Dairy farmers who feed concentrate individually need several small meals per cow each day, and few have the labour for it. We sell barn equipment through dealers who install and service it, and we want a rail-hung feeding robot. It fills itself from the barn's overhead augers, runs down the feed alley and gives each cow, on either side, her own mix of three bulk feeds and three minerals.

The air is dusty and damp and carries ammonia. Feed-contact parts must be cleanable. One person must be able to reach the batteries with the hopper full. The emergency stop must cut the motors without relying on the controller.

The rail is galvanised 3 inch pipe, 88.9 × 5.5 mm. Its axis is 2,120 mm above the floor, over the middle of a 2,300 mm alley. M20 rods hold it from above, up to 2 m apart. Each robot comes with a straight filling-point length. The barn supplies 24 V, 25 A for charging.

We have sheet metal, welding and machine shops. Regular suppliers cast, forge, mould plastics and rubber, extrude, coat, wind springs and build electronics.

| Need | Target or limit |
|---|---|
| Yearly volume | 60 |
| Works cost | €15,000 |
| Payload | 637 kg |
| Robot plus feed on the rail | 1,000 kg at most |
| Bulk feeds | 500 L in all, largest 230 L |
| Minerals | 25 L each |
| Dose rate | bulk 12 L/min, mineral 4 L/min, each |
| Dose repeatability | ±5% |
| Travel | 210 mm/s, 4% slope, 900 mm curve radius |
| Run on the supplied rail | 3 m |
| Push on a person or animal in its path | 200 N at most |
| Length | 1,850 mm at most |
| Clear of the feed gates | 100 mm |
| Spout ends above the floor | 250 to 400 mm |
| Round between charges | 1 hour, on half the battery |

The designer's answer:

**What hangs on the pipe**

A full robot is 1,000 kg, so two trolleys carry about 4.9 kN each. The rail comes first. With the trolleys 680 mm apart, the moment in a 2 m span peaks at 4.9 kN × (2 − 0.34)² / 4 m = 3.4 kN m. The pipe's section modulus is 28.3 cm³, which gives 119 MPa in S235. That is half its 235 MPa yield, so I keep the 680 mm spacing.

The rods come down to the top of the pipe, so no wheel can run there. I put four 70 mm wheels on each trolley in a V, 40° either side of the crown. Each carries 4.9 / 4 / cos 40° = 1.6 kN from the hanging load, on a sealed 3203 double-row bearing. Hangers and flags stand on the crown as 8 mm blades, so the robot can roll 9° before a flag sensor touches one.

On a 4% slope the pull is 392 N, plus perhaps 150 N of rolling drag. Driving two of the steel wheels is the cheap answer, but at a friction of 0.1 on a dusty, damp pipe they give 2 × 1.6 kN × 0.1 = 320 N. They would slip. I use a separate 100 mm polyurethane-tyred wheel, sprung up against the pipe's underside. Its worm gearmotor gives 36 N m / 0.05 m = 720 N, and 40 rpm gives 210 mm/s.

The spring pushes 2.2 kN at 85 mm from the cradle's pivot, and the tyre bears 95 mm from it, so about 2.0 kN reaches the rail. Pulling in the worse direction takes off 650 N and the cradle's weight about 120 N. At a friction of 0.6 roughly 740 N remains. That only just covers the rated pull, and the friction is a guess. At the 900 N current limit the tyre slips, so the limit must come down to what the tyre proves to hold.

The tyre sits 140 mm ahead of the swivel, so it also puts 2 kN × 0.14 m = 280 N m into the trolley. Its front wheels can then carry 4.4 kN each, about half the 3203's static rating. A plain thrust bearing would let an empty trolley tip. Each swivel therefore has two 32005 tapered bearings on a headed king pin, with a ground spacer between the cones. The nut can then be fully tightened without loading the rollers.

Both king pins carry one 60 × 80 × 4 mm box beam inside the hopper. If half the load hangs on its rear end, 335 mm behind the trolley, the moment is 1.6 kN m. Through the stem's 32 mm holes, ignoring the welded stem, that is about 124 MPa. Two folded channels take the drive's pull from the beam into the side walls.

**Six feeds into one stream**

I could give each compartment a slide gate over a belt. Gates dose by flow, which changes with humidity, and a belt is hard to clean. An auger doses by turns. An 86 mm flight on a 30 mm core at 60 mm lead moves 0.29 L a turn, and a 60 mm flight at 40 mm lead moves 0.09 L. At 50 rpm that is 14.5 and 4.6 L/min.

Five augers lie across the body, 120 mm apart, with their motors on one plate at the left and one funnel at the right. The sixth serves a bin on the right flank and drops through a window in the funnel's lid.

The column over one bulk auger weighs about 320 N. Dragged at a friction of 0.6 on a 43 mm radius, it asks for 8 N m. All six augers get the same 14 N m brushed gearmotor, since one spare part suits the dealer and the cost. Weighing cells would improve doses, but I time the augers after calibration to stay near €15,000.

For two sides I consider a flap and two chutes. The funnel is on the right, so the left chute would have to fall across the whole body, and there is no height for that. A reversible cross auger under the hopper does it in a 98 mm deep trough. A 40-link chain drives it from a motor tucked above. At 0.41 L a turn, 121 rpm and four-fifths full, it clears about 40 L/min. Three bulk augers together give 44 L/min, so the funnel buffers the surplus and the cross auger runs on until it is empty.

**Stainless sheet, without tools**

A moulded hopper needs a tool. At €40,000 spread over 60 robots that is €670 each in the first year, and it still needs a frame. Laser-cut and folded 2 mm stainless 304 needs no tool and resists ammonia and feed acids. Flanges are riveted, and sealant closes the corners. The walls taper from 780 to 520 mm wide so that feed runs to the augers.

Stainless 6 and 10 mm plate is used where threads or bearings need it. Flights are flat bar wound on edge and welded to tube. Trolleys are welded steel, painted. Axles and king pins are turned 42CrMo4. The rail and its fittings are galvanised after welding. Tail bushes are acetal, which runs dry in feed.

Motors, bearings, ball bushes, slides, switches, controller and touchscreen are bought.

**Stopping against a cow**

At 1,000 kg and 210 mm/s the robot holds 22 J. I estimate 15 mm before the brake bites and then 27 mm, or 41 mm down a 4% slope, so each bumper gets 60 mm. The slope figure is thin: 22 J over 27 mm is 815 N of braking, and with the slope's 392 N taken off, the same brake would need 52 mm and the bumper would bottom. Four springs push 60 N at rest and 147 N fully in. If a dusty rail gives the tyre only the 540 N that slope and drag ask for, 540 + 150 − 392 = 298 N is left to stop the robot, which takes 74 mm. Both bumpers need 100 mm of stroke, since 15 + 74 = 89 mm, and softer springs of 1.1 N/mm together, which end at 60 + 110 = 170 N.

A bar in front of the cabinet would add length. Instead the whole front, door included, slides back over the fixed cabinet on four rods. Four bumper switches and the stop button form a closed chain that drops the main contactor.

**Power, cables and service**

Two 12 V, 100 Ah batteries sit in a drawer low at the front, with 300 mm of travel. At the filling point, sprung brushes on the rail meet two copper strips on the front trolley. The strips are dead everywhere else. Cables leave the cabinet in membrane grommets, with free loops at the swivels and the door, and enough length for the drawer's travel.

I rivet the cross walls between the sides, bolt in the beam, then hang the metering module and distributor from below. Cabinet, side bin and batteries follow. The trolleys go on last, and the rail slides through them. For cleaning, the funnel's lid comes off with the tail bushes, and, with their bearings' grub screws loosened, the five cross-body augers draw out to the right while their motors stay put.

**Check against the brief**

- Payload 637 kg within 1,000 kg: missed. I estimate 426 kg empty against the 363 kg budget. At 1,000 kg that leaves 574 kg of feed. Concentrate at 0.65 kg/L fills the hopper before that, but dense feed could overload it. 63 kg must come off, plus whatever the changes listed at the end add: thinner sheet and lithium batteries are to be worked out, with their cost. Calibration gives each feed's weight, and the level sensors must be set by it so that filling ends below 1,000 kg.
- Bulk volume: met brimful, with 263, 98 and 191 L, 552 L in all. Not shown in automatic filling: under the beam, 130 mm below the rim, the level sensors would cost about 120 L. They stand beside the beam, 50 mm below the rim, where they cost 120 × 50 / 130 = 46 L and leave 506 L, 242 L of it in the largest, if the feed lies level. It heaps, so the real fill is to be tested, and the rim raised if it falls short. Minerals: met, about 28 L in the smallest bin.
- Dose rate: not shown. Of the swept 14.5 and 4.6 L/min the flights must carry 83 and 87%, which is to be tested; else the gearmotors must turn faster. With all six running, 57 L/min meets the cross auger's 40, so the largest meal must be checked against the funnel's volume. Repeatability: to be tested, with turn sensors added to the augers, since a timed brushed motor slows about 5% as the battery goes from full to half.
- Speed: met, 210 mm/s. Slope: met if the tyre's friction stays above 0.4, which the 540 N of slope and drag ask for; to be tested on a dusty rail.
- Curve: met on geometry. A 900 mm radius needs 22° of swivel and there is 30°. Tyre scrub is to be tested.
- Run on the supplied rail: met, 3.3 m.
- Push: met at the two bumpers on the level, 147 N fully in, but missed downhill with the 60 mm stroke. Downhill stops and the first knock of the front's own mass are to be tested. Missed at the spouts, trough, funnel, side bin, motor covers and drawer, which have no sensing. There the drive can push up to 900 − 150 = 750 N, or 750 + 392 = 1,142 N downhill, until someone stops it. The rear bumper is as wide as the hopper, 780 mm, since at 560 mm it would leave 110 mm of each rear corner bare. On the front and rear faces of the rest, foam safety bumpers must open the stop chain and then yield 89 mm under 200 N, which is to be tested.
- Emergency stop: met, independent of the controller. The chain feeds the main contactor's coil itself, 0.6 A through switches made for 3 A, since a relay between them could weld shut and defeat it. A welded main contactor still would. A second one must stand in series, with a safety relay that checks both, which needs a taller back plate.
- Length: met, 1,641 mm from the stop button to the rear bumper's screws, and at most 1,721 mm with the longer strokes.
- Gates: met, 214 mm at the left spout hanging straight, and still 150 mm if the robot swings 2° that way. I estimate a 2° lean when it is empty.
- Spout height: met, 305 and 354 mm hanging straight, and 276 to 382 mm with that lean, or 262 to 397 mm at 3°.
- Round: not shown. All seven augers and the controls, run without a pause, draw about 37 A, and travel adds 13 A if it overlaps. The 100 Ah holds for a 20-hour discharge, so the real duty must be set against half the one-hour capacity. Charging needs about 28.8 V; whether the barn's 24 V supply gives it must be asked of the buyer.
- Batteries with the hopper full: met, the drawer pulls out 300 mm at the front. Cleaning: to be tested, since the side and cross augers take more dismantling.
- Dust, damp and ammonia: missed at the charging studs, whose tensioned brass can crack in ammonia and needs replacing by another metal. The cabinet's foam vent lets ammonia in, so its board must be coated and its relays sealed.
- Works cost at 60 a year: not costed; the parts must be priced before release. Tool-free sheet, shared gearmotors and dosing without weighing cells serve it.

The funnel's floor slopes at only 41°, so sticky minerals may hang there. That needs a trial before the first delivery.

Not yet in the model below, and holding up its release: bumper strokes and springs, foam bumpers, safety relay and second contactor on a taller back plate, lower travel current limit, turn sensors, charging studs, coated board and sealed relays, weight saving.

design.py (build123d, millimetres) builds the pieces and their assembly, and ends with product, the parts list, where each made piece names the folder of its shop programs. Its other words: bodies: what moves as one, the first standing still; joins: how the copies of a body hold; joints: a tree, each at 0 in the pose drawn; stops: copies that meet at the end of a range; couples: gears, screws, belts and cables; followers: pushed along until they touch; springs: their two ends; cables: drawn only; order: each copy with the way it comes from, and how far; show: about six seconds of the product at work; stands: false if it is held, hung or bolted down; mounted: what a wall, door or bench holds; carries: the load of its use; yearly: how many are made in a year; spec: the ratings, loads, sizes and flows of such a product; drives: what moves each axis; tools: tool points with their payload. Part 1 of 5:

FILE: design.py
"""Rail-hung concentrate feeding robot with two-sided discharge."""

import math
from contextlib import contextmanager

from build123d import *


# ---- Sheet work. The body's pieces share one origin: on the cabinet's face, level with the foot of the taper.
SHEET, PLATE, HEAVY, THICK = 2, 6, 8, 10
HEAVY_BEND, THICK_BEND = 1.5 * HEAVY, 1.5 * THICK  # inner radii in trolley plate
LAP, RIVET_INSET, RIVET_PITCH = 25, 14, 150  # riveted flanges
# Cut edges are deburred; laps, bend reliefs and open corners of hoppers, cabinet and door are closed with food-grade sealant
RIVET_D, RIVET_HOLE, CLINCH_HOLE, GROMMET_HOLE, BUTTON_HOLE = 4.8, 4.9, 6.4, 32, 22.3
CLEAR = {3: 3.4, 4: 4.5, 5: 5.5, 6: 6.6, 8: 9, 10: 11, 12: 13, 16: 16.5}
PITCH = {3: 0.5, 4: 0.7, 5: 0.8, 6: 1, 8: 1.25, 10: 1.5, 12: 1.75, 16: 2, 20: 2.5}
STANDOFF_D, SMALL_CLINCH_HOLE = {3: 4.2, 5: 7.1}, 5.4

# ---- Body
HALF, FOOT_HALF, KNEE, TOP, LIP = 390, 260, 425, 830, 34
LENGTH, CABINET, FOOT_FRONT, FOOT_REAR, OVERALL = 1480, 270, 275, 1385, 1600
STEP_TOP, STEP_FOOT = 225, 180  # the rear wall steps in
NOSE_TOP, LIP_RIVET_Z = 70, -20  # the cabinet overhangs the sloping front

# ---- Metering module: five augers across the alley
MODULE_Y, MODULE_HALF, MODULE_TOP, BELLY = 930, 315, -3, -180
MODULE_FRONT, MODULE_REAR = MODULE_Y - MODULE_HALF, MODULE_Y + MODULE_HALF
AUGER_PITCH, AUGER_Z, TROUGH_TOP, TROUGH_KNEE, TROUGH_HALF = 120, -105, -36, -60, 56.5
AUGER_YS = [MODULE_Y + AUGER_PITCH * k for k in range(-2, 3)]
RIDGES = [y + AUGER_PITCH / 2 for y in AUGER_YS[:-1]]
TROUGH_LEAN = 3  # the rims lean in, so that a wall's tongue finds a mouth of 9 between two troughs
BULK_OUTLET, MINERAL_OUTLET, BULK_OUTLET_LONG, OUTLET_LONG = 95, 70, 100, 60  # a bulk outlet shrouds 1.7 turns of flight, so a stopped auger shuts its compartment
BULK_CORE, BULK_FLIGHT, BULK_LEAD = 30, 86, 60
MINERAL_CORE, MINERAL_FLIGHT, MINERAL_LEAD = 20, 60, 40
FLIGHT_T, FLIGHT_START, CORE_START = 3, 20, 16
BULK_FLIGHT_LONG, BULK_CORE_LONG, MINERAL_FLIGHT_LONG, MINERAL_CORE_LONG = 610, 628, 560, 656
JOURNAL_D, JOURNAL_END, COLLAR_START, PLUG_END = 20, -59, 12, 44
SHAFT_D, SHAFT_LONG, SOCKET_DEEP, PIN_D, PIN_INSET = 12, 36, 27, 4, 12
FORK_BORE, FORK_W, FORK_DEEP = 14, 6, 16  # a metering journal forks loosely over the pin in its motor's shaft, which takes up 1 of offset
FORK_PLAY = math.degrees(math.asin(FORK_W / JOURNAL_D) - math.asin(PIN_D / JOURNAL_D))
PULL_CLEAR, TAIL_BUSH_CIRCLE = 10, 46  # the augers are drawn out through the funnel's wall
BEARING_FACE = -FOOT_HALF - THICK
BEARING_PLATE_FOOT, HANGER_BOLT_Z = -215, -199
TUBE_LONG, MOTOR_PLATE_W, MOTOR_PLATE_H, TUBE_SPREAD = 65, 604, 134, 55
MOTOR_FACE = BEARING_FACE - TUBE_LONG - PLATE
MOTOR_SQUARE, MOTOR_CIRCLE, MOTOR_FLANGE, MOTOR_LONG, CROSS_MOTOR_LONG = 90, 104, 8, 190, 230  # 90 mm frame gearmotor
PLUG_Z, PLUG_R = 85, 52  # a motor's plug, from its flange and from its axis
UNIT_CIRCLE, UNIT_FLANGE, FELT_T = 71.4, 11, 4  # size 204 three-bolt flange bearing
COVER_END = -555
POST_D, POST_LONG = 16, MOTOR_FACE - COVER_END - SHEET

# ---- Cross walls, as (y, z) along the face that the flanges turn away from
THROAT, TONGUE = 40, -62
REAR_LAP = LENGTH - 2 * SHEET
BULKHEAD = [(642, TONGUE), (642, THROAT), (CABINET + SHEET, KNEE), (CABINET + SHEET, TOP)]
FRONT_PARTITION = [(RIDGES[0] + 1, TONGUE), (RIDGES[0] + 1, THROAT), (816, KNEE), (816, TOP)]  # 263 L ahead of it
REAR_PARTITION = [(RIDGES[1] + 1, TONGUE), (RIDGES[1] + 1, THROAT), (992, KNEE), (992, TOP)]  # 98 L ahead, 191 L behind
REAR_SLOPE = [(REAR_LAP, 660), (REAR_LAP, 620), (1262, KNEE), (RIDGES[2] - 1, THROAT), (RIDGES[2] - 1, TONGUE)]
LEFT_FLOOR = [(REAR_LAP, 458), (REAR_LAP, KNEE), (RIDGES[3] - 1, THROAT), (RIDGES[3] - 1, TONGUE)]
RIGHT_FLOOR = [(REAR_LAP, 458), (REAR_LAP, KNEE), (1218, THROAT), (1218, TONGUE)]
REAR_WALL = [(FOOT_REAR + 1, STEP_FOOT), (LENGTH, STEP_TOP), (LENGTH, TOP)]
REAR_STEP = [(MODULE_REAR + 1, 0), (FOOT_REAR, 0), (FOOT_REAR, STEP_FOOT + 10)]
DIVIDER = [(992, -LIP), (1240, -LIP), (1240, 15), (1475, 375), (1475, 615), (1264, 423), (992, 39)]
BAFFLE_TOP = 204

# ---- Side mineral bin
BIN_FRONT, BIN_REAR, BIN_OUT, BIN_WAIST, BIN_WAIST_OUT = 455, 785, 540, 200, 468
FLARE_H, FLARE_ALONG, FLARE_IN = 70, 65, 70
BIN_AUGER_X, BIN_AUGER_Z, BIN_CORE_START, BIN_CORE_LONG, BIN_FLIGHT_LONG = 375, 65, -5, 381, 320
BOX_FRONT, BOX_IN, BOX_OUT, BOX_FOOT, BOX_TOP = 250, 343, 484, 8, 238
HANDLE_AT, HANDLE_SPAN, HANDLE_HIGH, HANDLE_D = (410, 100), 96, 32, 8
PAD_W, PAD_H, SHROUD_OUT, SHROUD_REAR, SHROUD_TOP = 94, 100, 413, 900, 104
HOUSING_D, HOUSING_LONG, PILOT_HOLE = 78, 65, 36.4  # the side auger's bearing housing, and the bore for a gearmotor's spigot
BIN_BEARING, BIN_BEARING_Z, LIP_SEAL = (20, 42, 12), 42, (25, 42, 7)  # 6004 and DIN 3760, from the motor's face

# ---- Funnel and cross distributor
FUNNEL_OUT, FUNNEL_KNEE, FUNNEL_TAB = 408, -165, 30
LID_LATCH_Z, LID_LATCH_REACH = -76, 30
CROSS_TOP, CROSS_Z, CROSS_HALF, CROSS_LEFT, CROSS_RIGHT = -385, -435, 65, -640, 580
END_FACE, END_FOOT, GUARD_END, GUARD_TOP = -761, -478, -832, -240
CROSS_LEAD, CROSS_FLIGHT_LONG, CROSS_CORE_LONG, TAIL_LONG = 84, 1302, 1334, 31
CHAIN_PITCH, CHAIN_LINKS, TEETH, CHAIN_X = 9.525, 40, 15, -817  # ISO 606 06B-1
COUNTER_Z = CROSS_Z + (CHAIN_LINKS - TEETH) / 2 * CHAIN_PITCH
COUNTER_LONG = PLATE - FOOT_HALF - SHAFT_LONG + 2 * PIN_INSET - END_FACE - JOURNAL_END
KEY_W, KEY_LONG, KEY_SEAT, KEY_TOP, KEY_Z = 6, 20, 6.5, 12.8, -46  # DIN 6885 A
SPOUT_FALL, SPOUT_LONG, SPOUT_MOUTH, SPOUT_TIP, SPOUT_TIP_W, SPOUT_TAB = 51, 260, 150, 78, 85, (35, 28)
LEFT_MOUTH, RIGHT_MOUTH = (-742, -528), (635, -479)
OUTLET_END, HOOD_START, HOOD_CROWN = (-620, -485), (545, -380), (630, -368)
TAIL_X, TAIL_T, TAIL_H, TAIL_BORE = 608, 20, 32, 20.3
CROSS_KNEE, SADDLE_TOP = -5, -16  # from the cross auger's axis
FOOT_Z = SPOUT_LONG * math.sin(math.radians(SPOUT_FALL)) + SPOUT_TIP / 2 * math.cos(math.radians(SPOUT_FALL)) - LEFT_MOUTH[1]  # the lower spout ends on z = 0; the barn floor lies 305 under it

# ---- Battery drawer
DRAWER_TOP, DRAWER_SEAM, DRAWER_TRAVEL, DRAWER_BOLT_X, DRAWER_BOLT_Z = 95, -80, 300, 185, -108
TRAY_HALF, TRAY_FLOOR, TRAY_SILL, TRAY_TOP, TRAY_REAR = 241, -172, -142, -82, 593
SLIDE_Z, SLIDE_LONG, SLIDE_H, SLIDE_FRONT, SLIDE_RIVETS = -125, 326, 54, 281, (30, 160, 290)
BATTERY, BATTERY_Y = (173, 306, 225), (FOOT_FRONT + SHEET + TRAY_REAR) / 2  # BCI group 27
POST_Y, POST_Z, LUG_LONG, SLIDE_STOP = 120, BATTERY[2] - 20, 28, (SLIDE_LONG - DRAWER_TRAVEL) / 2
STRAP_W, STRAP_SCREW_X, BATTERY_PLAY = 40, 198, 3  # the cases are sold 2 over or under
CUSHION_T, CUSHION_ROOM = 12, 8
BOX_FLOOR_RIM = 50  # round the opening under the tray, through which spilt feed falls

# ---- Bumpers. At 1000 kg and 210 mm/s the robot has 22 J. It runs 15 until the brake bites and then 27, or 41 down a 4% slope.
BUMPER_TRAVEL, SPRING_ROOM, SEAT_T = 60, 86, 2
WEB_GAP = SEAT_T + SPRING_ROOM  # from a carrier to the fixed web that holds its bushes
CARRIER, GUIDE_SPAN, GUIDE_D = (340, 44), 260, 16
BUSH_D, BUSH_LONG, BUSH_SQUARE, BUSH_FLANGE, BUSH_CIRCLE = 28, 70, 37, 6, 38  # long ball bush 16
GUIDE_LONG = WEB_GAP + SHEET + BUSH_LONG
SWITCH, SWITCH_OFF, SWITCH_HOLES, ROLLER_D = (66, 30, 30), 14, 20, 11  # EN 50047
CAM_W, CAM_RAMP, CAM_SLOPE, CAM_LIFT = 20, 14, 30, 5  # the cam forces the contact open within 4 of the stroke
ROLLER_Z = WEB_GAP + SHEET + SWITCH[2] / 2
CAM_KNEE = ROLLER_Z - CAM_LIFT / math.tan(math.radians(CAM_SLOPE)) - ROLLER_D / 2 * math.tan(math.radians(CAM_SLOPE / 2))
# The front bumper is all of the front: the cabinet's face with its door, and the sloping cover. It slides back over the fixed cabinet
WEB_Y, FRONT_GAP, FRONT_DEEP, BUMPER_FOOT = SHEET + PLATE + WEB_GAP, 4, 102, 108
FRONT_OUT, FRONT_BACK = FRONT_GAP + SHEET, BUMPER_TRAVEL + FRONT_GAP
FRONT_GUIDE_X, WEB_OPENING, WIPER_W = 338, (620, 330), 20
CABINET_SHELL = [(CABINET - 0.5, TOP), (WEB_Y, TOP), (WEB_Y, KNEE), (CABINET - 1, KNEE)]
VENT, VENT_Y = (400, 70), 155  # lets the cabinet's air out as the front gives way
REAR_BUMPER_Y, REAR_BUMPER_W, REAR_BUMPER_DEEP, REAR_BUMPER_FOOT, REAR_BUMPER_TOP = OVERALL - 5, 2 * HALF, 50, 66, 250
BRACKET_HALF, BRACKET_H, REAR_GUIDE_Z, GUIDE_SPREAD = 200, 100, 125, 29

# ---- Doors
DOOR_HALF, DOOR_FOOT, DOOR_TOP, DOOR_FACE, DOOR_RIM = 370, 456, 802, -24, -3.5
DOOR_Z, DOOR_H = (DOOR_FOOT + DOOR_TOP) / 2, DOOR_TOP - DOOR_FOOT
WINDOW_HALF, WINDOW_H, SILL, PANEL_Y, GASKET_T, GASKET_W = 285, 282, 35, -6, 5, 18
SCREEN, SCREEN_Z, BEZEL, HMI = (116, 87), 635, (250, 195, 16), (160, 125)  # 145 mm diagonal
METER_AT, BUZZER_AT, CONTROL_X, STOP_Z, CONTROL_ZS = (-192, 625), (0, 752), 185, 708, (657, 617, 577)
BEACON_AT, LATCH_ZS, LATCH_Y, HINGE_ZS, HINGE_OFF = (297, 215), (505, 750), 50, (510, 748), 8
POWER_LAMP_AT, POWER_LAMP_D = (42, 58.5), 7.6
TRANSMITTER_AT = (232, 190)
REAR_DOOR_X, REAR_DOOR_Z, REAR_DOOR, REAR_DOOR_DEEP = 205, 538, (306, 150), 14
HATCH_Z, HATCH, HATCH_BOLT_Z, DOOR_BOLT_Z = 345, (640, 150), 372, 580

# ---- Electrical panel
BACK_W, BACK_H, BACK_STANDOFF = 600, 300, 15
BACK_Y = CABINET - BACK_STANDOFF
UPPER_ROW, LOWER_ROW, RELAY_PITCH, FUSE_PITCH = 68, -70, 35, 10.5
UPPER_RAIL, LOWER_RAIL = (-75, 320), (0, 450)  # middle and length, EN 60715 35 x 7.5
BREAKER_X, FUSE_X, PLC_X, CONTACTOR_AT = -205, -180, -2, (264, -60)
CASE_AT, CASE, POCKET_H = (175, 72), (118, 112, 50), 70
RESISTOR_AT, RESISTOR, RESISTOR_HOLES = (280, 60), (16, 50, 16), (23, 40)
BOARD, BOARD_T, BOARD_HOLES, BOARD_STANDOFF = (96, 76), 1.6, (86, 66), 10
BOARD_AT = (CASE_AT[0], CASE_AT[1] - 14)
BOARD_TERMINALS = [(x, -29) for x in (-28, -18, -4, 6, 20)]  # motor return and plus, supply plus and minus, control
KNOB_PLUGS = [(-22, 32), (22, 32)]
MIDDLE_DUCT, OUTER_DUCT, SIDE_DUCT, TOP_DUCT_X, DUCT_Y = -8, 135, -252, -105, BACK_Y - 20
RELAY_XS, FUSE_XS = [RELAY_PITCH * (k - 5.5) for k in range(12)], [FUSE_X + FUSE_PITCH * k for k in range(10)]
BREAKER_H, FUSE_H, PLC_H, RELAY_H, CONTACTOR_H = 86, 62, 90, 76, 56
COMB_PIN, FUSE_COMB, RELAY_COMB = (3, 10), (27, 46.5), (34, 30.5)  # a comb's pins, and their place off a unit's middle and off the plate

# ---- Rail and trolleys. A trolley's origin lies on the rail's axis, over its king pin.
RAIL_D, RAIL_WALL, RAIL_Z, RAIL_START, RAIL_END = 88.9, 5.5, 1060, -2500, 1950  # 3 inch schedule 40 pipe
RAIL_R = RAIL_D / 2
HANGER_YS, STOP_YS, ROD_LONG = (-2180, -300, 1700), (RAIL_START + 40, RAIL_END - 40), 1000
# The robot hangs free about the pipe and leans about 2 degrees when empty. All that stands on the crown is a thin blade, so that it may roll 9
HANGER_WEB, SOCKET_FOOT = (70, 95), 65
STOP_D, STOP_WALL, STOP_LONG = 101.6, 5.7, 60  # 3 1/2 inch schedule 40 pipe
BUFFER_D, BUFFER_LONG, BUFFER_STUD, BUFFER_Z = 50, 50, 28, -122
TROLLEY_Y, TROLLEY_SPAN = 457, 680
TROLLEY_YS = (TROLLEY_Y, TROLLEY_Y + TROLLEY_SPAN)
BASE_HALF, CHEEK_HALF, BASE_FOOT, BASE_T, CHEEK_FOOT, BOLT_PITCH = 60, 65, -145, 30, -150, 45
CHEEK_OUT, BOLT_Z = BASE_HALF + THICK, BASE_FOOT + BASE_T / 2
WHEEL_D, WHEEL_W, WHEEL_LEAN, WHEEL_Y, TREAD_R, LIP_OFF, LIP_END = 70, 26, 40, 42, 44.5, 38, 106
TAPER_BORE, CUP_D, CUP_W, CONE_OUT, SHIELD_T, BASE_BORE = 25, 47, 11.5, 3.5, 0.3, 41  # two 32005 back to back
SWIVEL_OUT, YOKE_R = CONE_OUT + SHIELD_T, 50
BEAM_W, BEAM_H, BEAM_WALL, BEAM_R, BEAM_PLATE, BEAM_BOLTS = 60, 80, 4, 6, (190, 110), (140, 60)
BEAM_FRONT, BEAM_REAR = CABINET + SHEET + PLATE, LENGTH - SHEET - PLATE
BRACE_YS, BRACE_W, BRACE_H, BRACE_BOLT_Z, BRACE_BOLT_PITCH = (345, 1385), 90, 25, 805, 54
STEM_HIGH, STEM_SHANK, STEM_SOCKET = RAIL_Z + BASE_FOOT - SWIVEL_OUT - TOP, 32, 64
LEVEL_YS, LEVEL_Z, LEVEL_OFF = (600, 910, 1280), 780, 50  # beside the beam, 50 under the rim
ARM_IN, ARM_REAR, ARM_DROP, CRADLE_FRONT, PIVOT_HOLE = CHEEK_OUT + 1, -25, 3, -220, 16  # let off, the tyre drops 4 clear of the rail
TYRE_D, TYRE_W, TYRE_HOLLOW, HUB_D, TRACTION_Y, WORM_CIRCLE = 100, 50, 100, 84, -140, 144  # a shallow hollow lets the rail wander in a curve
TRACTION_Z = 1 - RAIL_R - TYRE_D / 2  # the tyre is pressed flat by 1
TIE_Y = CRADLE_FRONT + 6
ROD_X, ROD_Z, EAR_END, EAR_HALF, SPRING_LONG, SPRING_WASHER = -116, -45, -142, 25, 60, 4
MEASURE_D, MEASURE_W, ENCODER_Y, ENCODER_X = 200 / math.pi, 36, -172, -23  # 200 mm a turn; the rail wanders 16 either way in a curve
ENCODER_SPIGOT, ENCODER_SHAFT = (36, 10), 30  # the 58 mm clamping flange
ENCODER_Z = 0.3 - RAIL_R - MEASURE_D / 2  # the tread is pressed flat by 0.3
BLOCK, BLOCK_X, BLOCK_TOP, STRIP, STRIP_PITCH = (60, 110, 35), -155, 55, (18, 80, 4), 34  # the strips end 15 short of the block
WING_TOP, BLOCK_SCREW_Z = BLOCK_TOP - 13, -23  # the bracket stays 11 under the strips
SHOE, SHOE_CLEAR, SHOE_SCREW_Z, BRUSH_TRAVEL = (60, 110, 46), 14, 51, 10  # the brushes follow the robot's lean, 6 at most
BRUSH_W, BRUSH_STEM = 10, 8
STRIP_BED, STRIP_SINK = STRIP[0] + 0.4, 9
STUD_WASHER, STUD_SPRING, STUD_NUT = (9, 4.3, 0.8), (7.6, 4.1, 0.9), (4, 7, 3.2)  # a spring washer keeps each stud's head on its strip as the block creeps
STUD_LUG, STUD_LUG_BARREL, STUD_LUG_LONG, STUD_LEAD_Z = (9.5, 4.3, 1), (5.6, 3.6, 6), 14, 3  # each charging lead's lug lies between two nuts
SHOE_Y = TROLLEY_Y + CHEEK_HALF + BLOCK[1] / 2
FLAG, FLAG_SENSOR_YS, FLAG_SENSOR_Z, SENSOR_NOSE, FLAG_GAP = (250, 60), (-102, 102), 78, 44, 15  # a flag covers both sensors at once, a hanger only one
FLAG_NOSE, FLAG_YS = CHEEK_OUT + PLATE - HEAVY / 2 - FLAG_GAP, (TROLLEY_YS[1], -1350)  # home, and the last place before the far stop

# ---- Turned profiles, as (radius, z)
SHAFT_OVER, BORE_UNDER = 0.01, 0.02  # press fits: the bearing seats are ground to k5 and N6
AXLE_SEAT, WHEEL_SEAT, KING_SEAT, BASE_SEAT = (17 + SHAFT_OVER) / 2, (40 - BORE_UNDER) / 2, (TAPER_BORE + SHAFT_OVER) / 2, (CUP_D - BORE_UNDER) / 2  # 3203 and 32005
KING_SLIP, KING_HEAD = (TAPER_BORE - 0.04) / 2, BASE_T + SWIVEL_OUT  # the castle nut draws stem, cones and spacer solid against the head
CONE_SPACER = (31, TAPER_BORE + 0.2, BASE_T - 2 * CUP_W)
KING_KEY, AXLE_KEY = (14, 8), (8, 8)  # hexagon sockets that hold them against the nut: across flats, deep
PIVOT_KEY, PIVOT_R, PIVOT_LONG = (10, 6), (PIVOT_HOLE - 0.05) / 2, HEAVY + 2
CASTLE, SPLIT_PIN_D, SPLIT_PIN_Z = (16, 22, 4.5), 4, 18.5  # DIN 935 M20: height to the slots, height, slot
KING_CROSS_Z = -SWIVEL_OUT - STEM_HIGH - BEAM_H - 4 - SPLIT_PIN_Z
AXLE = [(0, -11), (8, -11), (AXLE_SEAT, -10.5), (AXLE_SEAT, -8.6), (8.1, -8.6), (8.1, -7.5), (AXLE_SEAT, -7.5), (AXLE_SEAT, 10), (11.5, 10), (11.5, 14), (14, 16.5), (14, LIP_OFF), (8, LIP_OFF), (8, 68.5), (6.5, 70), (0, 70)]
WHEEL_BORE = [(20.5, -13), (WHEEL_SEAT, -12.5), (WHEEL_SEAT, -9.35), (21.25, -9.35), (21.25, -7.5), (WHEEL_SEAT, -7.5), (WHEEL_SEAT, 10), (17, 10), (17, 13)]
KING_PIN = [(0, -198), (8, -198), (10, -196), (10, -66), (KING_SLIP, -63), (KING_SLIP, 17), (KING_SEAT, 17), (KING_SEAT, KING_HEAD), (20, KING_HEAD), (20, KING_HEAD + 9), (19, KING_HEAD + 10), (0, KING_HEAD + 10)]
PIVOT_BOLT = [(0, -30), (5, -30), (6, -29), (6, 0), (PIVOT_R - 0.3, 0), (PIVOT_R, 0.6), (PIVOT_R, PIVOT_LONG), (12, PIVOT_LONG), (12, PIVOT_LONG + 10), (11, PIVOT_LONG + 11), (0, PIVOT_LONG + 11)]
STEM = [(10.1, -BEAM_H - 4), (14.9, -BEAM_H - 4), (15.9, -BEAM_H - 3), (15.9, 0), (24, 0), (24, STEM_HIGH - 5), (22, STEM_HIGH - 3), (15.5, STEM_HIGH - 3), (15.5, STEM_HIGH), (TAPER_BORE / 2, STEM_HIGH), (TAPER_BORE / 2, STEM_HIGH - STEM_SOCKET), (10.1, STEM_HIGH - STEM_SOCKET)]
SOCKET = [(0, 0), (14, 0), (14, 54), (13, 55), (0, 55)]
HUB = [(10, -25), (41.5, -25), (HUB_D / 2, -24.5), (HUB_D / 2, 24.5), (41.5, 25), (20, 25), (20, 44), (19, 45), (10, 45)]
HUB_SCREW_Z = 36
SPRING_SLEEVE = [(8.15, 0), (14, 0), (14, SEAT_T), (10.7, SEAT_T), (10.7, WEB_GAP - BUMPER_TRAVEL - 0.5), (10.2, WEB_GAP - BUMPER_TRAVEL), (8.15, WEB_GAP - BUMPER_TRAVEL)]
TAIL_BUSH = [(10.25, 0), (30, 0), (30, THICK), (16, THICK), (16, 22), (13.5, 22), (10.25, 18.75)]
BIN_SEAT, HOUSING_SEAT = (BIN_BEARING[0] + SHAFT_OVER) / 2, (BIN_BEARING[1] - BORE_UNDER) / 2
HOUSING_BORE = [(HOUSING_SEAT + 0.5, HOUSING_LONG), (HOUSING_SEAT, HOUSING_LONG - 0.5), (HOUSING_SEAT, 55.85), (22.25, 55.85), (22.25, 54), (HOUSING_SEAT, 54), (HOUSING_SEAT, BIN_BEARING_Z), (PILOT_HOLE / 2, BIN_BEARING_Z), (PILOT_HOLE / 2, 0.5), (PILOT_HOLE / 2 + 0.5, 0)]
HOUSING = [(HOUSING_D / 2, 0), (HOUSING_D / 2, THICK), (32.8, THICK), (32.8, HOUSING_LONG - 1), (31.8, HOUSING_LONG)]
BIN_JOURNAL = [(0, JOURNAL_END), (9, JOURNAL_END), (9.95, JOURNAL_END + 1), (9.95, -30.3), (9.5, -30.3), (9.5, -29), (BIN_SEAT, -29), (BIN_SEAT, -17), (12, -17), (12.5, -16), (12.5, BIN_CORE_START), (7.9, BIN_CORE_START), (7.9, 22), (6.9, 23), (0, 23)]
TAIL_JOURNAL = [(0, -28), (12.4, -28), (12.9, -27.5), (12.9, 0), (BULK_CORE / 2, 0), (BULK_CORE / 2, 4), (10, 4), (10, TAIL_LONG - 1), (9, TAIL_LONG), (0, TAIL_LONG)]
AXLE_THREAD, KING_THREAD, PIVOT_THREAD = 28, 36, 25

# ---- Blind threads: depth of the thread and of the drilled hole
POST_TAP, TAIL_TAP, BLOCK_TAP, BASE_TAP, SOCKET_TAP = (18, 22), (22, 26), (15, 19), (25, 30), (34, 42)

# ---- Springs: wire, outside diameter, active coils, free length, fitted length
TRACTION_SPRING = (8, 44, 3.5, 69, SPRING_LONG)
ENCODER_SPRING = (2.5, 30, 7, 76, SPRING_LONG)
BUMPER_SPRING = (1.5, 25, 9.5, 128, SPRING_ROOM)  # four give 60 N at rest and 147 N at the end of the stroke

RIGHT, LEFT, BACK, FRONT, UP, DOWN = (1, 0, 0), (-1, 0, 0), (0, 1, 0), (0, -1, 0), (0, 0, 1), (0, 0, -1)
SIDES = (-1, 1)
ON, UNDER = (Align.CENTER, Align.CENTER, Align.MIN), (Align.CENTER, Align.CENTER, Align.MAX)


# ======== Modelling features


def seat(at, out, across=None):
    """A place whose z points along out."""
    return Plane(at, x_dir=across or (BACK if abs(Vector(out).Y) < 1e-9 else RIGHT), z_dir=out).location


def grid(wide, high, z=0):
    return [Pos(i * wide / 2, k * high / 2, z) for i in SIDES for k in SIDES]


def circle_of(count, d, start=0, z=0):
    return [Rot(0, 0, start + 360 * k / count) * Pos(d / 2, 0, z) for k in range(count)]


def within(frames, places):
    """Each of the places in each of the frames."""
    return [frame * place for frame in (frames if isinstance(frames, list) else [frames]) for place in (places if isinstance(places, list) else [places])]


def behind(places, grip):
    """The places of the nuts on the far side of a grip."""
    return within(places, Pos(0, 0, -grip) * Rot(180, 0, 0))


def holes(d, places, reach=10):
    with Locations(*places):
        Cylinder(d / 2, 2 * reach, mode=Mode.SUBTRACT)


def blind_threads(d, places, depths):
    holes(d, places, depths[0])
    holes(round(d - PITCH[d] + 0.01, 1), places, depths[1])


def outline(points, plane=Plane.XY):
    face = Face(Wire.make_polygon([plane.from_local_coords(p) for p in points]))
    return face if face.normal_at().dot(plane.z_dir) > 0 else -face


def section(points, plane, t=SHEET, radii=None):
    """The section of a bent strip. The points are the sharp corners of one face, the metal lies to their left; radii gives inner radii other than t, by corner."""
    points = [Vector(p) for p in points]
    ways = [(b - a).normalized() for a, b in zip(points, points[1:])]
    lefts = [Vector(-w.Y, w.X) for w in ways]
    edges = [Edge.make_line(p, p + n * t) for p, n in ((points[0], lefts[0]), (points[-1], lefts[-1]))]
    for depth in (0, t):
        last = points[0] + lefts[0] * depth
        for k in range(1, len(points) - 1):
            inner = (radii or {}).get(k, t)
            radius = inner + t if ways[k].dot(lefts[k - 1]) > 0 else -inner
            centre = points[k] - ways[k - 1] * abs(radius) * math.tan(math.radians(ways[k].get_angle(ways[k - 1])) / 2) + lefts[k - 1] * radius
            arc = [centre + n * (depth - radius) for n in (lefts[k - 1], (lefts[k - 1] + lefts[k]).normalized(), lefts[k])]
            edges += [Edge.make_line(last, arc[0]), Edge.make_three_point_arc(*arc)]
            last = arc[2]
        edges.append(Edge.make_line(last, points[-1] + lefts[-1] * depth))
    face = Face(Wire.combine(edges)[0])
    return plane * (face if face.normal_at().Z > 0 else -face)


def folded(panels, metal, t=SHEET, r=SHEET):
    """A sheet folded from panels, each a list of sharp corners on one face. Each panel hangs by an edge on an earlier one; metal points from that face into the first panel."""
    panels = [[Vector(p) for p in panel] for panel in panels]
    faces = [Face(Wire.make_polygon(panel)) for panel in panels]
    winding = [sum((a.cross(b) for a, b in zip(p, p[1:] + p[:1])), Vector()).normalized() for p in panels]
    rims = [[(p[i - 3], p[i - 2], p[i - 1], p[i]) for i in range(len(p))] for p in panels]
    depths, bends = [winding[0] * math.copysign(1, winding[0].dot(Vector(metal)))], []

    def shared(one, other):
        way = (one[2] - one[1]).normalized()
        return all((p - one[1]).cross(way).length < 1e-4 for p in other[1:3]) and 0 < ((other[1] + other[2]) / 2 - one[1]).dot(way) < (one[2] - one[1]).length

    for k in range(1, len(panels)):
        j, old, new = next((j, a, b) for j in range(k) for a in rims[j] for b in rims[k] if shared(a, b))
        into_old, into_new = (winding[i].cross(rim[2] - rim[1]).normalized() for i, rim in ((j, old), (k, new)))
        angle, pivot = into_new.get_angle(-into_old), into_new.cross(into_old).normalized()
        radius = r + t if into_new.dot(depths[j]) > 0 else -r
        setback = abs(radius) * math.tan(math.radians(angle) / 2)
        depths.append(depths[j].rotate(Axis((0, 0, 0), pivot), angle))
        for i, (before, a, b, after), into in ((j, old, into_old), (k, new, into_new)):
            ends = [p + way * (0.1 + setback * max(0, (q - p).dot(way) / max((q - p).dot(into), 1))) for p, q, way in ((a, before, (a - b).normalized()), (b, after, (b - a).normalized()))]
            faces[i] = (faces[i] - Face(Wire.make_polygon([ends[0] - into, ends[1] - into, ends[1] + into * setback, ends[0] + into * setback]))).faces()[0]
        bends.append((j, k, old[1] + into_old * setback, old[1] + into_new * setback, pivot, radius, angle))
    solids = [Solid.extrude(face, depth * t) for face, depth in zip(faces, depths)]
    for j, k, start, end, pivot, radius, angle in bends:
        spans = [[(Vector(v) - p).dot(pivot) for v in faces[i].vertices() if (Vector(v) - p).cross(pivot).length < 1e-4] for i, p in ((j, start), (k, end))]
        a, b = start + pivot * max(map(min, spans)), start + pivot * min(map(max, spans))
        solids.append(Solid.revolve(Face(Wire.make_polygon([a, b, b + depths[j] * t, a + depths[j] * t])), angle, Axis(start + depths[j] * radius, pivot)))
    return solids[0].fuse(*solids[1:], tol=1e-4)


def pan(corners, rise, walls=None, gap=SHEET + 0.3):
    """A flat with walls folded up from the edges named in walls (all, if none are), outside sizes."""
    corners, rise = [Vector(p) for p in corners], Vector(rise)
    walls = range(len(corners)) if walls is None else walls
    panels = [corners]
    for k in walls:
        a, b = corners[k], corners[(k + 1) % len(corners)]
        way = (b - a).normalized()
        a, b = a + way * gap * ((k - 1) % len(corners) in walls), b - way * gap * ((k + 1) % len(corners) in walls)
        panels.append([a, b, b + rise, a + rise])
    return folded(panels, rise)


def oblong(wide, high, z=0):
    return [(-wide / 2, -high / 2, z), (wide / 2, -high / 2, z), (wide / 2, high / 2, z), (-wide / 2, high / 2, z)]


def turned(profile):
    with BuildPart() as piece:
        revolve(outline(profile, Plane.XZ), Axis.Z)
    return piece.part


def tube(d, bore, long, start=0):
    with BuildPart() as piece:
        with BuildSketch(Plane.XY.offset(start)):
            Circle(d / 2)
            Circle(bore / 2, mode=Mode.SUBTRACT)
        extrude(amount=long)
    return piece.part


def flight(core, d, lead, long):
    """Flat bar wound on edge to a right-hand helix, a sixth of a turn at a time."""
    bar = [(core / 2, -FLIGHT_T / 2), (d / 2, -FLIGHT_T / 2), (d / 2, FLIGHT_T / 2), (core / 2, FLIGHT_T / 2)]
    turns, rise = (0, math.pi / 6, math.pi / 3), lead / math.tau
    rails = [Edge.make_spline([Vector(r * math.cos(a), r * math.sin(a), z + rise * a) for a in turns], [Vector(-r * math.sin(a), r * math.cos(a), rise) for a in turns[::2]], parameters=list(turns), scale=False) for r, z in bar]
    skin = [Face.make_surface_from_curves(a, b) for a, b in zip(rails, rails[1:] + rails[:1])]
    steps = [Pos(0, 0, lead * k / 6) * Rot(0, 0, 60 * k) for k in range(round(6 * long / lead) + 1)]
    end = outline(bar, Plane.XZ)
    return Solid(Shell([end, steps[-1] * end, *(step * face for step in steps[:-1] for face in skin)]))


def inside(z):
    """Half the width between the side walls."""
    return FOOT_HALF - SHEET + (HALF - FOOT_HALF) * min(max(z / KNEE, 0), 1)


def nose(z):
    """The y of the sloping front."""
    return FOOT_FRONT - (FOOT_FRONT - NOSE_TOP) * z / KNEE


def on_wall(side, y, z):
    """A place on the outside of a side wall, over the point (y, z) of its inside."""
    out = Vector(side, 0, -(HALF - FOOT_HALF) / KNEE if 0 < z < KNEE else 0).normalized()
    return seat(Vector(side * inside(z), y, z) + out * SHEET, out)


def runs(a, b):
    """The stretches of a cross wall's panel, parted where the side walls kink."""
    kinks = sorted((z for z in (0, KNEE) if min(a[1], b[1]) < z < max(a[1], b[1])), reverse=a[1] > b[1])
    points = [Vector(p) for p in (a, *((a[0] + (b[0] - a[0]) * (z - a[1]) / (b[1] - a[1]), z) for z in kinks), b)]
    return list(zip(points, points[1:]))


def flanged(a, b):
    """The stretches that are long enough for a flange. It stops short of the rear wall's own."""
    return [(p + (q - p) * (LAP / (p.X - q.X) if p.X == REAR_LAP else 0), q) for p, q in runs(a, b) if (q - p).length > 6 * LAP]


def cross_wall(profile, reaches=SIDES, gap=0):
    """A wall across the body, with mitred flanges against the side walls that it reaches, or else against the divider."""
    edge = lambda side, p, less=0: (side * ((inside(p.Y) - gap - less) if side in reaches else -(SHEET / 2 + less)), p.X, p.Y)
    panels, flanges = [], []
    for a, b in zip(profile, profile[1:]):
        points, less = [Vector(a), *(q for _, q in runs(a, b))], 0 if flanged(a, b) else 2 * SHEET if a[0] >= REAR_LAP else 0.5
        panels.append([edge(-1, p, less) for p in points] + [edge(1, p, less) for p in points[::-1]])
        for p, q in flanged(a, b):
            way = (q - p).normalized()
            left = Vector(-way.Y, way.X) * LAP
            flanges += [[edge(side, v) for v in (p, q, q + left - way * (LAP + 5), p + left + way * (LAP + 5))] for side in SIDES]
    first = Vector(profile[1]) - Vector(profile[0])
    return folded(panels + flanges, (0, -first.Y, first.X))


def flange_points(profile):
    """Where a cross wall's flanges are riveted, as (y, z)."""
    points = []
    for p, q in (run for a, b in zip(profile, profile[1:]) for run in flanged(a, b)):
        way, span = (q - p).normalized(), (q - p).length - 3.2 * LAP
        count = math.ceil(span / RIVET_PITCH - 0.4)
        spots = [(p + q) / 2 + way * span * (k / count - 0.5 if count else 0) + Vector(-way.Y, way.X) * RIVET_INSET for k in range(count + 1)]
        points += [(v.X, v.Y) for v in spots]
    return points


def wall_rivets(profile, sides=SIDES):
    return [on_wall(side, y, z) for side in sides for y, z in flange_points(profile)]


def mouth(centre, side):
    """A spout's place: z along the flow, x toward its upper face."""
    fall = math.radians(SPOUT_FALL)
    return seat((centre[0], MODULE_Y, centre[1]), (side * math.cos(fall), 0, -math.sin(fall)), (side * math.sin(fall), 0, math.cos(fall)))


def mouth_corner(place, upper):
    corner = (place * Pos(upper * SPOUT_MOUTH / 2, 0, -0.5)).position
    return corner.X, corner.Z


def lip_point(along, off):
    """A point (x, z) of a trolley, along the wheel's plane from the rail's axis, and off it."""
    lean = math.radians(WHEEL_LEAN)
    return along * math.sin(lean) + off * math.cos(lean), along * math.cos(lean) - off * math.sin(lean)


def across(x):
    """The plane of (y, z) sketches at x."""
    return Plane.YZ.offset(x)


def along(y):
    """The plane of (x, z) sketches at y; it extrudes toward the front."""
    return Plane.XZ.offset(-y)


# ======== Places that several pieces share

LIP_RIVETS = lambda side, ys: [seat((side * (FOOT_HALF + SHEET), y, LIP_RIVET_Z), (side, 0, 0)) for y in ys]
BELLY_RIVET_YS = [MODULE_FRONT + 50, *RIDGES[1:3], MODULE_REAR - 50]
BOX_RIVETS = [place for side in SIDES for place in LIP_RIVETS(side, (305, 445, 585))]
MODULE_RIVETS_RIGHT = LIP_RIVETS(1, AUGER_YS)
MODULE_RIVETS_LEFT = [seat((BEARING_FACE, y, LIP_RIVET_Z), LEFT) for y in AUGER_YS]
BELLY_RIVETS_RIGHT = [seat((FOOT_HALF + SHEET, y, BELLY + RIVET_INSET), RIGHT) for y in BELLY_RIVET_YS]
BELLY_RIVETS_LEFT = [seat((BEARING_FACE, y, BELLY + RIVET_INSET), LEFT) for y in BELLY_RIVET_YS]
HOPPER_RIVETS = {side: [place for wall in (BULKHEAD, FRONT_PARTITION, REAR_PARTITION, REAR_SLOPE, REAR_WALL, REAR_STEP, floor) for place in wall_rivets(wall, [side])] for side, floor in zip(SIDES, (LEFT_FLOOR, RIGHT_FLOOR))}
DIVIDER_RIVETS = {side: [seat((-side * SHEET / 2, y, z), (-side, 0, 0)) for y, z in flange_points(floor)[1:]] for side, floor in zip(SIDES, (LEFT_FLOOR, RIGHT_FLOOR))}
BAFFLE_RIVETS = [seat((-SHEET / 2, RIDGES[3] - 18, z), LEFT) for z in (0, 120)]
SLOPE_RIVETS = [seat((x, LENGTH, 642), BACK) for x in range(-320, 321, 160)]
FLOOR_RIVETS = [seat((x, LENGTH, 443), BACK) for x in (-320, -70, 70, 320)]
BEAM_PLATES = [seat((0, BEAM_FRONT, TOP - BEAM_PLATE[1] / 2), FRONT), seat((0, BEAM_REAR, TOP - BEAM_PLATE[1] / 2), BACK)]
BEAM_SCREWS = within(BEAM_PLATES, grid(*BEAM_BOLTS, PLATE + SHEET))
BRACES = [Pos(0, y, TOP - BEAM_H) for y in BRACE_YS]
BRACE_BOLTS = [seat((side * HALF, end * BRACE_BOLT_PITCH / 2, BRACE_BOLT_Z - TOP + BEAM_H), (side, 0, 0)) for side in SIDES for end in SIDES]
LEVEL_BRACKETS = [seat((-BEAM_W / 2 - LEVEL_OFF, y, LEVEL_Z), FRONT) for y in LEVEL_YS]
CLIP_LOOP = (20, 13)  # a clip's loop, off its screw and off the wall
BEAM_CLIPS = [seat((-CLIP_LOOP[0], y, BEAM_H / 2), UP, RIGHT) for y in (640, 780)] + [seat((-BEAM_W / 2, y, 9), LEFT, UP) for y in (500, 760, 1080)]

AUGERS = [seat((BEARING_FACE, y, AUGER_Z), RIGHT, DOWN) for y in AUGER_YS]
AUGER_BEARINGS = [seat((BEARING_FACE, y, AUGER_Z), LEFT, UP) for y in AUGER_YS]
AUGER_MOTORS = [seat((MOTOR_FACE, y, AUGER_Z), LEFT, DOWN) for y in AUGER_YS]
UNIT_SCREWS = circle_of(3, UNIT_CIRCLE, z=UNIT_FLANGE)
GRUB_SCREWS = within([Rot(0, 0, 60), Rot(0, 0, -60)], seat((JOURNAL_D / 2 + 6, 0, 29), RIGHT))
MOTOR_SCREWS = circle_of(4, MOTOR_CIRCLE, 45, MOTOR_FLANGE)
MOTOR_PIN = seat((JOURNAL_D / 2, 0, PIN_INSET - SHAFT_LONG), RIGHT)
TUBE_BOLTS = [seat((MOTOR_FACE, y, AUGER_Z + side * TUBE_SPREAD), LEFT) for y in RIDGES[::3] for side in SIDES]
POSTS = [seat((MOTOR_FACE, y, AUGER_Z), LEFT) for y in RIDGES[::3]]
HANGER_BOLTS = [seat((PLATE - FOOT_HALF, y, HANGER_BOLT_Z), RIGHT) for y in RIDGES]
FUNNEL_SCREWS = [seat((FOOT_HALF + 17, MODULE_Y + end * MODULE_HALF, z), (0, end, 0)) for end in SIDES for z in (-30, -85, -140)]
FUNNEL_LID_SCREWS = [seat((FUNNEL_OUT + SHEET, y, z), RIGHT) for y in RIDGES[::3] for z in (-18, FUNNEL_KNEE + 14)]
TAIL_BUSHES = [seat((FUNNEL_OUT, y, AUGER_Z), LEFT) for y in AUGER_YS]
TAIL_BUSH_SCREWS = behind(circle_of(2, TAIL_BUSH_CIRCLE), SHEET)
LID_LATCHES = [seat((FUNNEL_OUT + SHEET - LID_LATCH_REACH, MODULE_Y + end * (MODULE_HALF + HINGE_OFF), LID_LATCH_Z), (0, 0, end), (0, end, 0)) for end in SIDES]
NECK_SCREWS = [seat((x, MODULE_Y + end * CROSS_HALF, CROSS_TOP - 16), (0, end, 0)) for end in SIDES for x in (285, 333, 381)]
HOOD_SCREWS = [seat((562, MODULE_Y + end * (CROSS_HALF + SHEET), z), (0, end, 0)) for end in SIDES for z in (-398, -422)]
SPOUTS = [mouth(LEFT_MOUTH, -1), mouth(RIGHT_MOUTH, 1)]
SPOUT_SCREWS = [seat((x, end * (CROSS_HALF + SHEET), -15), (0, end, 0)) for end in SIDES for x in (-22, 22)]
GUARD_SCREWS = [seat((x, MODULE_Y + end * CROSS_HALF, CROSS_TOP + 14), (0, end, 0)) for end in SIDES for x in (-700, -320)]
TAIL_SCREWS = [seat((TAIL_X, MODULE_Y + end * (CROSS_HALF + SHEET), CROSS_Z), (0, end, 0)) for end in SIDES]
CROSS_AUGER = seat((END_FACE, MODULE_Y, CROSS_Z), RIGHT, FRONT)
COUNTER_TURN = Rot(0, 0, -180 / TEETH)  # half a chain pitch
COUNTERSHAFT = seat((END_FACE, MODULE_Y, COUNTER_Z), RIGHT, FRONT) * COUNTER_TURN
CROSS_BEARINGS = [seat((END_FACE, MODULE_Y, z), LEFT, UP) for z in (CROSS_Z, COUNTER_Z)]
CROSS_MOTOR = seat((PLATE - FOOT_HALF, MODULE_Y, COUNTER_Z), RIGHT, FRONT)

BIN_PAD = seat((BIN_AUGER_X, BIN_FRONT, BIN_AUGER_Z), FRONT)
BIN_MOTOR = BIN_PAD * Pos(0, 0, THICK) * Rot(0, 0, 180)
BIN_AUGER = BIN_MOTOR * Pos(0, 0, MOTOR_FACE - BEARING_FACE) * Rot(180, 0, 0)
BIN_HOUSING = BIN_MOTOR * Rot(180, 0, 0)
HOUSING_GRUBS = [seat((0, side * (HOUSING_D / 2 + 10), THICK / 2), (0, side, 0)) for side in SIDES]
BIN_TAIL = seat((BIN_AUGER_X, SHROUD_REAR - SHEET, BIN_AUGER_Z), FRONT)
BIN_RIVETS = [seat((HALF - SHEET, y, z), LEFT) for y in (BIN_FRONT + RIVET_INSET, BIN_REAR - RIVET_INSET) for z in (470, 620, 770)]
BIN_BOX_SCREWS = [seat((BOX_OUT, BIN_FRONT - 17, z), RIGHT) for z in (50, 150)]

SLIDES = [seat((side * FOOT_HALF, SLIDE_FRONT, SLIDE_Z), (-side, 0, 0)) for side in SIDES]
SLIDE_RIVETS_OUT = behind(within(SLIDES, [Pos(x, 12, 0) for x in SLIDE_RIVETS]), SHEET)
SLIDE_RIVETS_IN = within(SLIDES, [Pos(x, -8, FOOT_HALF - TRAY_HALF + SHEET) for x in SLIDE_RIVETS])
DRAWER_BOLTS = [seat((side * DRAWER_BOLT_X, FOOT_FRONT, DRAWER_BOLT_Z), FRONT) for side in SIDES]
STRAP_SCREWS = [seat((side * STRAP_SCREW_X, BATTERY_Y, TRAY_FLOOR + 2 * SHEET), UP) for side in SIDES]

FRONT_CARRIERS = [seat((side * FRONT_GUIDE_X, SHEET + PLATE, DOOR_Z), BACK, DOWN) for side in SIDES]  # on a carrier's back, z along the stroke
REAR_CARRIERS = [seat((0, REAR_BUMPER_Y - SHEET - PLATE, REAR_GUIDE_Z + side * GUIDE_SPREAD), FRONT) for side in SIDES]
GUIDES = [Pos(end * GUIDE_SPAN / 2, 0) for end in SIDES]
WEB_BACK = Pos(0, 0, WEB_GAP + SHEET)
BUSH_HOLES = circle_of(4, BUSH_CIRCLE, 45, BUSH_FLANGE)
BUSH_SCREWS = within(within(WEB_BACK, GUIDES), BUSH_HOLES)
SWITCH_SCREWS = [Pos(SWITCH_OFF + 20, side * SWITCH_HOLES / 2, SWITCH[2]) for side in SIDES]
WEB_NUTS = behind(BUSH_SCREWS, BUSH_FLANGE + SHEET) + behind(within(WEB_BACK, SWITCH_SCREWS), SWITCH[2] + SHEET)
BRACKET_RIVETS = within(seat((0, FOOT_REAR + SHEET, REAR_GUIDE_Z), BACK), grid(2 * BRACKET_HALF + 36, 60))

DOOR_RIVETS = [seat((x, DOOR_FACE, DOOR_Z + end * (WINDOW_H / 2 + 16)), FRONT) for end in SIDES for x in (-265, 0, 265)]
on_panel = lambda x, z: seat((x, PANEL_Y, z), FRONT)
CONTROLS = [on_panel(CONTROL_X, z) for z in (STOP_Z, *CONTROL_ZS)] + [on_panel(*BUZZER_AT), on_panel(*METER_AT)]
HMI_NUTS = grid(HMI[0] + 24, HMI[1] - 25)
DOOR_HINGES = [seat((-DOOR_HALF - HINGE_OFF, -HINGE_OFF, z), UP, RIGHT) for z in HINGE_ZS]
LATCHES = [Pos(HALF + FRONT_OUT + HINGE_OFF, LATCH_Y, z) for z in LATCH_ZS]
REAR_DOORS = [seat((side * REAR_DOOR_X, LENGTH, REAR_DOOR_Z), BACK, (side, 0, 0)) for side in SIDES]
HATCH_PLACE = seat((0, LENGTH, HATCH_Z), BACK)

BACK_PLATE = seat((0, BACK_Y, DOOR_Z), FRONT)
BACK_SCREWS = grid(BACK_W - 30, BACK_H - 30)
RAIL_SCREWS = [Pos(middle + end * (long / 2 - 7), row, 1) for (middle, long), row in ((UPPER_RAIL, UPPER_ROW), (LOWER_RAIL, LOWER_ROW)) for end in SIDES]
POCKET = Pos(CASE_AT[0], CASE_AT[1] - (CASE[1] - POCKET_H) / 2)
POCKET_SCREWS = grid(CASE[0] + 32, POCKET_H - 24, SHEET)
POCKET_RIVETS = [seat((side * (CASE[0] / 2 + SHEET), 0, 30), (side, 0, 0)) for side in SIDES]
KNOBS = [seat((x, CASE[1] / 2, 30), BACK) for x, _ in KNOB_PLUGS]
CONTACTOR_SCREWS = [Pos(0, end * 36, 3) for end in SIDES]
RESISTOR_SCREWS = [Pos(end * RESISTOR_HOLES[0] / 2, end * RESISTOR_HOLES[1] / 2, SHEET) for end in SIDES]
BACK_NUTS = behind(RAIL_SCREWS, 1 + SHEET) + behind(within(POCKET, POCKET_SCREWS), 2 * SHEET) + behind(within(Pos(*CONTACTOR_AT), CONTACTOR_SCREWS), 3 + SHEET)

GROMMETS = {
    "roof": seat((-120, DUCT_Y - 10, TOP), UP), "battery": seat((SIDE_DUCT, DUCT_Y, KNEE), DOWN), "floor left": seat((-70, DUCT_Y, KNEE), DOWN), "floor right": seat((RELAY_XS[9], DUCT_Y, KNEE), DOWN),
    "bulkhead": seat((-200, CABINET, 800), FRONT),
    "box left": seat((-FOOT_HALF - SHEET, 500, -60), LEFT), "box right": seat((FOOT_HALF + SHEET, 480, -60), RIGHT),
    "cover front": seat((-312, MODULE_FRONT, -30), FRONT), "cover rear": seat((-312, MODULE_REAR, -30), BACK), "cover floor": seat((-312, 655, BELLY), DOWN),
    "bin box": seat((455, BIN_FRONT - THICK - PLUG_Z, BOX_FOOT), DOWN),
}

WHEEL_AT, WHEEL_OUT = lip_point(RAIL_R + WHEEL_D / 2, 0), lip_point(0, 1)
BASE_HOLES = [seat((side * BASE_HALF, k * BOLT_PITCH, BASE_T / 2), (side, 0, 0)) for side in SIDES for k in (-1, 0, 1)]
SWIVEL_BEARINGS = [seat((0, 0, 0), DOWN), seat((0, 0, BASE_T), UP)]
CHEEKS = [Rot(0, 0, 0), Rot(0, 0, 180)]
CHEEK_WHEELS = [seat((WHEEL_AT[0], end * WHEEL_Y, WHEEL_AT[1]), (WHEEL_OUT[0], 0, WHEEL_OUT[1])) for end in SIDES]
cheek_bolt = lambda side, k, packing=0: seat((side * (CHEEK_OUT + packing), k * BOLT_PITCH, BOLT_Z), (side, 0, 0))
TRACTION = seat((0, TRACTION_Y, TRACTION_Z), RIGHT, DOWN)
WORM_DRIVE = TRACTION * Pos(0, 0, ARM_IN + HEAVY)
WORM_SCREWS = circle_of(3, WORM_CIRCLE, z=MOTOR_FLANGE)
OUTBOARD = seat((-ARM_IN - HEAVY, TRACTION_Y, TRACTION_Z), LEFT, DOWN)
ENCODER = seat((ENCODER_X - HEAVY, ENCODER_Y, ENCODER_Z), LEFT, DOWN)
ENCODER_HOLES = circle_of(3, 48)
WHEEL_GRUB = seat((9, 0, MEASURE_W / 4), RIGHT)
TENSION_ROD = seat((ROD_X, CHEEK_HALF, ROD_Z), BACK)
SPRING_SEAT = seat((ROD_X, ARM_REAR - HEAVY, ROD_Z), FRONT, LEFT)
CONTACT_BLOCK = Pos(BLOCK_X, CHEEK_HALF + BLOCK[1] / 2, BLOCK_TOP)
BLOCK_SCREWS = [seat((side * STRIP_PITCH / 2, -BLOCK[1] / 2 - HEAVY, BLOCK_SCREW_Z), FRONT) for side in SIDES]
STRIPS = [Pos(side * STRIP_PITCH / 2, 0, STRIP[2] / 2) for side in SIDES]
STRIP_SCREWS = [Pos(0, y, 0) for y in (-10, 30)]
SHOE_PLACE = Pos(BLOCK_X, SHOE_Y, BLOCK_TOP + STRIP[2] / 2)
BRUSHES = [Pos(side * STRIP_PITCH / 2, 0, 0) for side in SIDES]
SHOE_HOLES = [seat((side * STRIP_PITCH / 2, SHOE[1] / 2, SHOE_SCREW_Z), BACK) for side in SIDES]
STOPS = [seat((0, y, 0), way, (way[1], 0, 0)) * Rot(0, 0, 180) for y, way in zip(STOP_YS, (BACK, FRONT))]  # z toward the robot, y up


# ======== Hopper


def side_wall(side):
    """Its front edge is cut back for the bumper's stroke."""
    at = lambda y, z: (side * inside(z), y, z)
    step = BUMPER_FOOT - FRONT_GAP
    with BuildPart() as wall:
        add(folded([
            [at(WEB_Y, KNEE), at(LENGTH, KNEE), at(LENGTH, TOP), at(WEB_Y, TOP)],
            [at(FRONT_DEEP + FRONT_BACK, KNEE), at(LENGTH, KNEE), at(LENGTH, STEP_TOP), at(FOOT_REAR, STEP_FOOT), at(FOOT_REAR, 0), at(FOOT_FRONT, 0), at(nose(step), step), at(nose(step) + FRONT_BACK, step)],
            [at(FOOT_FRONT + 3, 0), at(MODULE_REAR - 5, 0), at(MODULE_REAR - 5, -LIP), at(FOOT_FRONT + 3, -LIP)],
        ], (side, 0, 0)))
        holes(RIVET_HOLE, HOPPER_RIVETS[side] + wall_rivets(CABINET_SHELL, [side]) + BOX_RIVETS)
        holes(CLEAR[8], within(BRACES, BRACE_BOLTS))
        holes(RIVET_HOLE, MODULE_RIVETS_LEFT if side < 0 else MODULE_RIVETS_RIGHT + BIN_RIVETS, 15)
    return wall.part


def make_left_wall():
    return side_wall(-1)


def make_right_wall():
    return side_wall(1)


def make_bulkhead():
    with BuildPart() as wall:
        add(cross_wall(BULKHEAD))
        holes(RIVET_HOLE, wall_rivets(BULKHEAD))
        holes(CLEAR[10], BEAM_SCREWS[:4])
        holes(GROMMET_HOLE, [GROMMETS["bulkhead"]])
        holes(STANDOFF_D[5], within(BACK_PLATE, BACK_SCREWS), 20)
    return wall.part


def partition(profile):
    with BuildPart() as wall:
        add(cross_wall(profile))
        holes(RIVET_HOLE, wall_rivets(profile))
        with BuildSketch(along(profile[-1][0])):  # notch for the beam, and beside it for the sensor leads
            with Locations((0, TOP)):
                Rectangle(BEAM_W + 2, 2 * BEAM_H + 2)
            with Locations((-BEAM_W / 2, TOP)):
                Rectangle(50, 40)
        extrude(amount=SHEET, mode=Mode.SUBTRACT)
    return wall.part


def make_front_partition():
    return partition(FRONT_PARTITION)


def make_rear_partition():
    return partition(REAR_PARTITION)


def make_rear_slope():
    with BuildPart() as wall:
        add(cross_wall(REAR_SLOPE))
        holes(RIVET_HOLE, wall_rivets(REAR_SLOPE) + SLOPE_RIVETS)
    return wall.part


def mineral_floor(profile, side):
    with BuildPart() as floor:
        add(cross_wall(profile, [side]))
        holes(RIVET_HOLE, wall_rivets(profile, [side]) + DIVIDER_RIVETS[side] + FLOOR_RIVETS)
    return floor.part


def make_left_mineral_floor():
    return mineral_floor(LEFT_FLOOR, -1)


def make_right_mineral_floor():
    return mineral_floor(RIGHT_FLOOR, 1)


def make_divider():
    with BuildPart() as divider:
        extrude(outline(DIVIDER, across(-SHEET / 2)), SHEET)
        holes(RIVET_HOLE, DIVIDER_RIVETS[-1] + DIVIDER_RIVETS[1] + BAFFLE_RIVETS)
    return divider.part


def make_baffle():
    """Keeps the right bin's mineral out of the left bin's auger."""
    x, y = SHEET / 2, RIDGES[3] + 1
    with BuildPart() as baffle:
        add(folded([
            [(x, y, TONGUE), *((inside(z) - 0.5, y, z) for z in (TONGUE, 0, 150)), (inside(150) - 4, y, 150), (inside(BAFFLE_TOP) - 4, y, BAFFLE_TOP), (x, y, BAFFLE_TOP)],
            [(x, y, -30), (x, y, 150), (x, y - 32, 150), (x, y - 32, -30)],
        ], FRONT))
        holes(RIVET_HOLE, BAFFLE_RIVETS)
    return baffle.part


def make_rear_wall():
    with BuildPart() as wall:
        add(cross_wall(REAR_WALL))
        holes(RIVET_HOLE, wall_rivets(REAR_WALL) + SLOPE_RIVETS + FLOOR_RIVETS)
        holes(CLEAR[10], BEAM_SCREWS[4:])
        for place, (wide, high) in zip([*REAR_DOORS, HATCH_PLACE], (REAR_DOOR, REAR_DOOR, HATCH)):
            with BuildSketch(Plane(place)):
                RectangleRounded(wide - 24, high - 24, 8)
            extrude(amount=-SHEET, mode=Mode.SUBTRACT)
    return wall.part


def make_rear_step():
    """Its floor reaches forward over the last auger's idle half, so that no hand gets there from the hatch"""
    with BuildPart() as step:
        add(cross_wall(REAR_STEP))
        with Locations((0.5 - inside(0), REAR_STEP[0][0], 0)):
            Box(inside(0) - SHEET - 0.5, REAR_STEP[0][0] - RIDGES[3] - SHEET, SHEET, align=(Align.MIN, Align.MAX, Align.MIN))
        holes(RIVET_HOLE, wall_rivets(REAR_STEP) + BRACKET_RIVETS)
        holes(BUSH_D + 2, within(REAR_CARRIERS, within(GUIDES, Pos(0, 0, GUIDE_LONG))), BUMPER_TRAVEL)
    return step.part


def make_mineral_door():
    with BuildPart() as door:
        add(pan(oblong(*REAR_DOOR, REAR_DOOR_DEEP), (0, 0, -REAR_DOOR_DEEP)))
    return door.part


def make_hatch():
    with BuildPart() as hatch:
        add(pan(oblong(*HATCH, REAR_DOOR_DEEP), (0, 0, -REAR_DOOR_DEEP)))
    return hatch.part
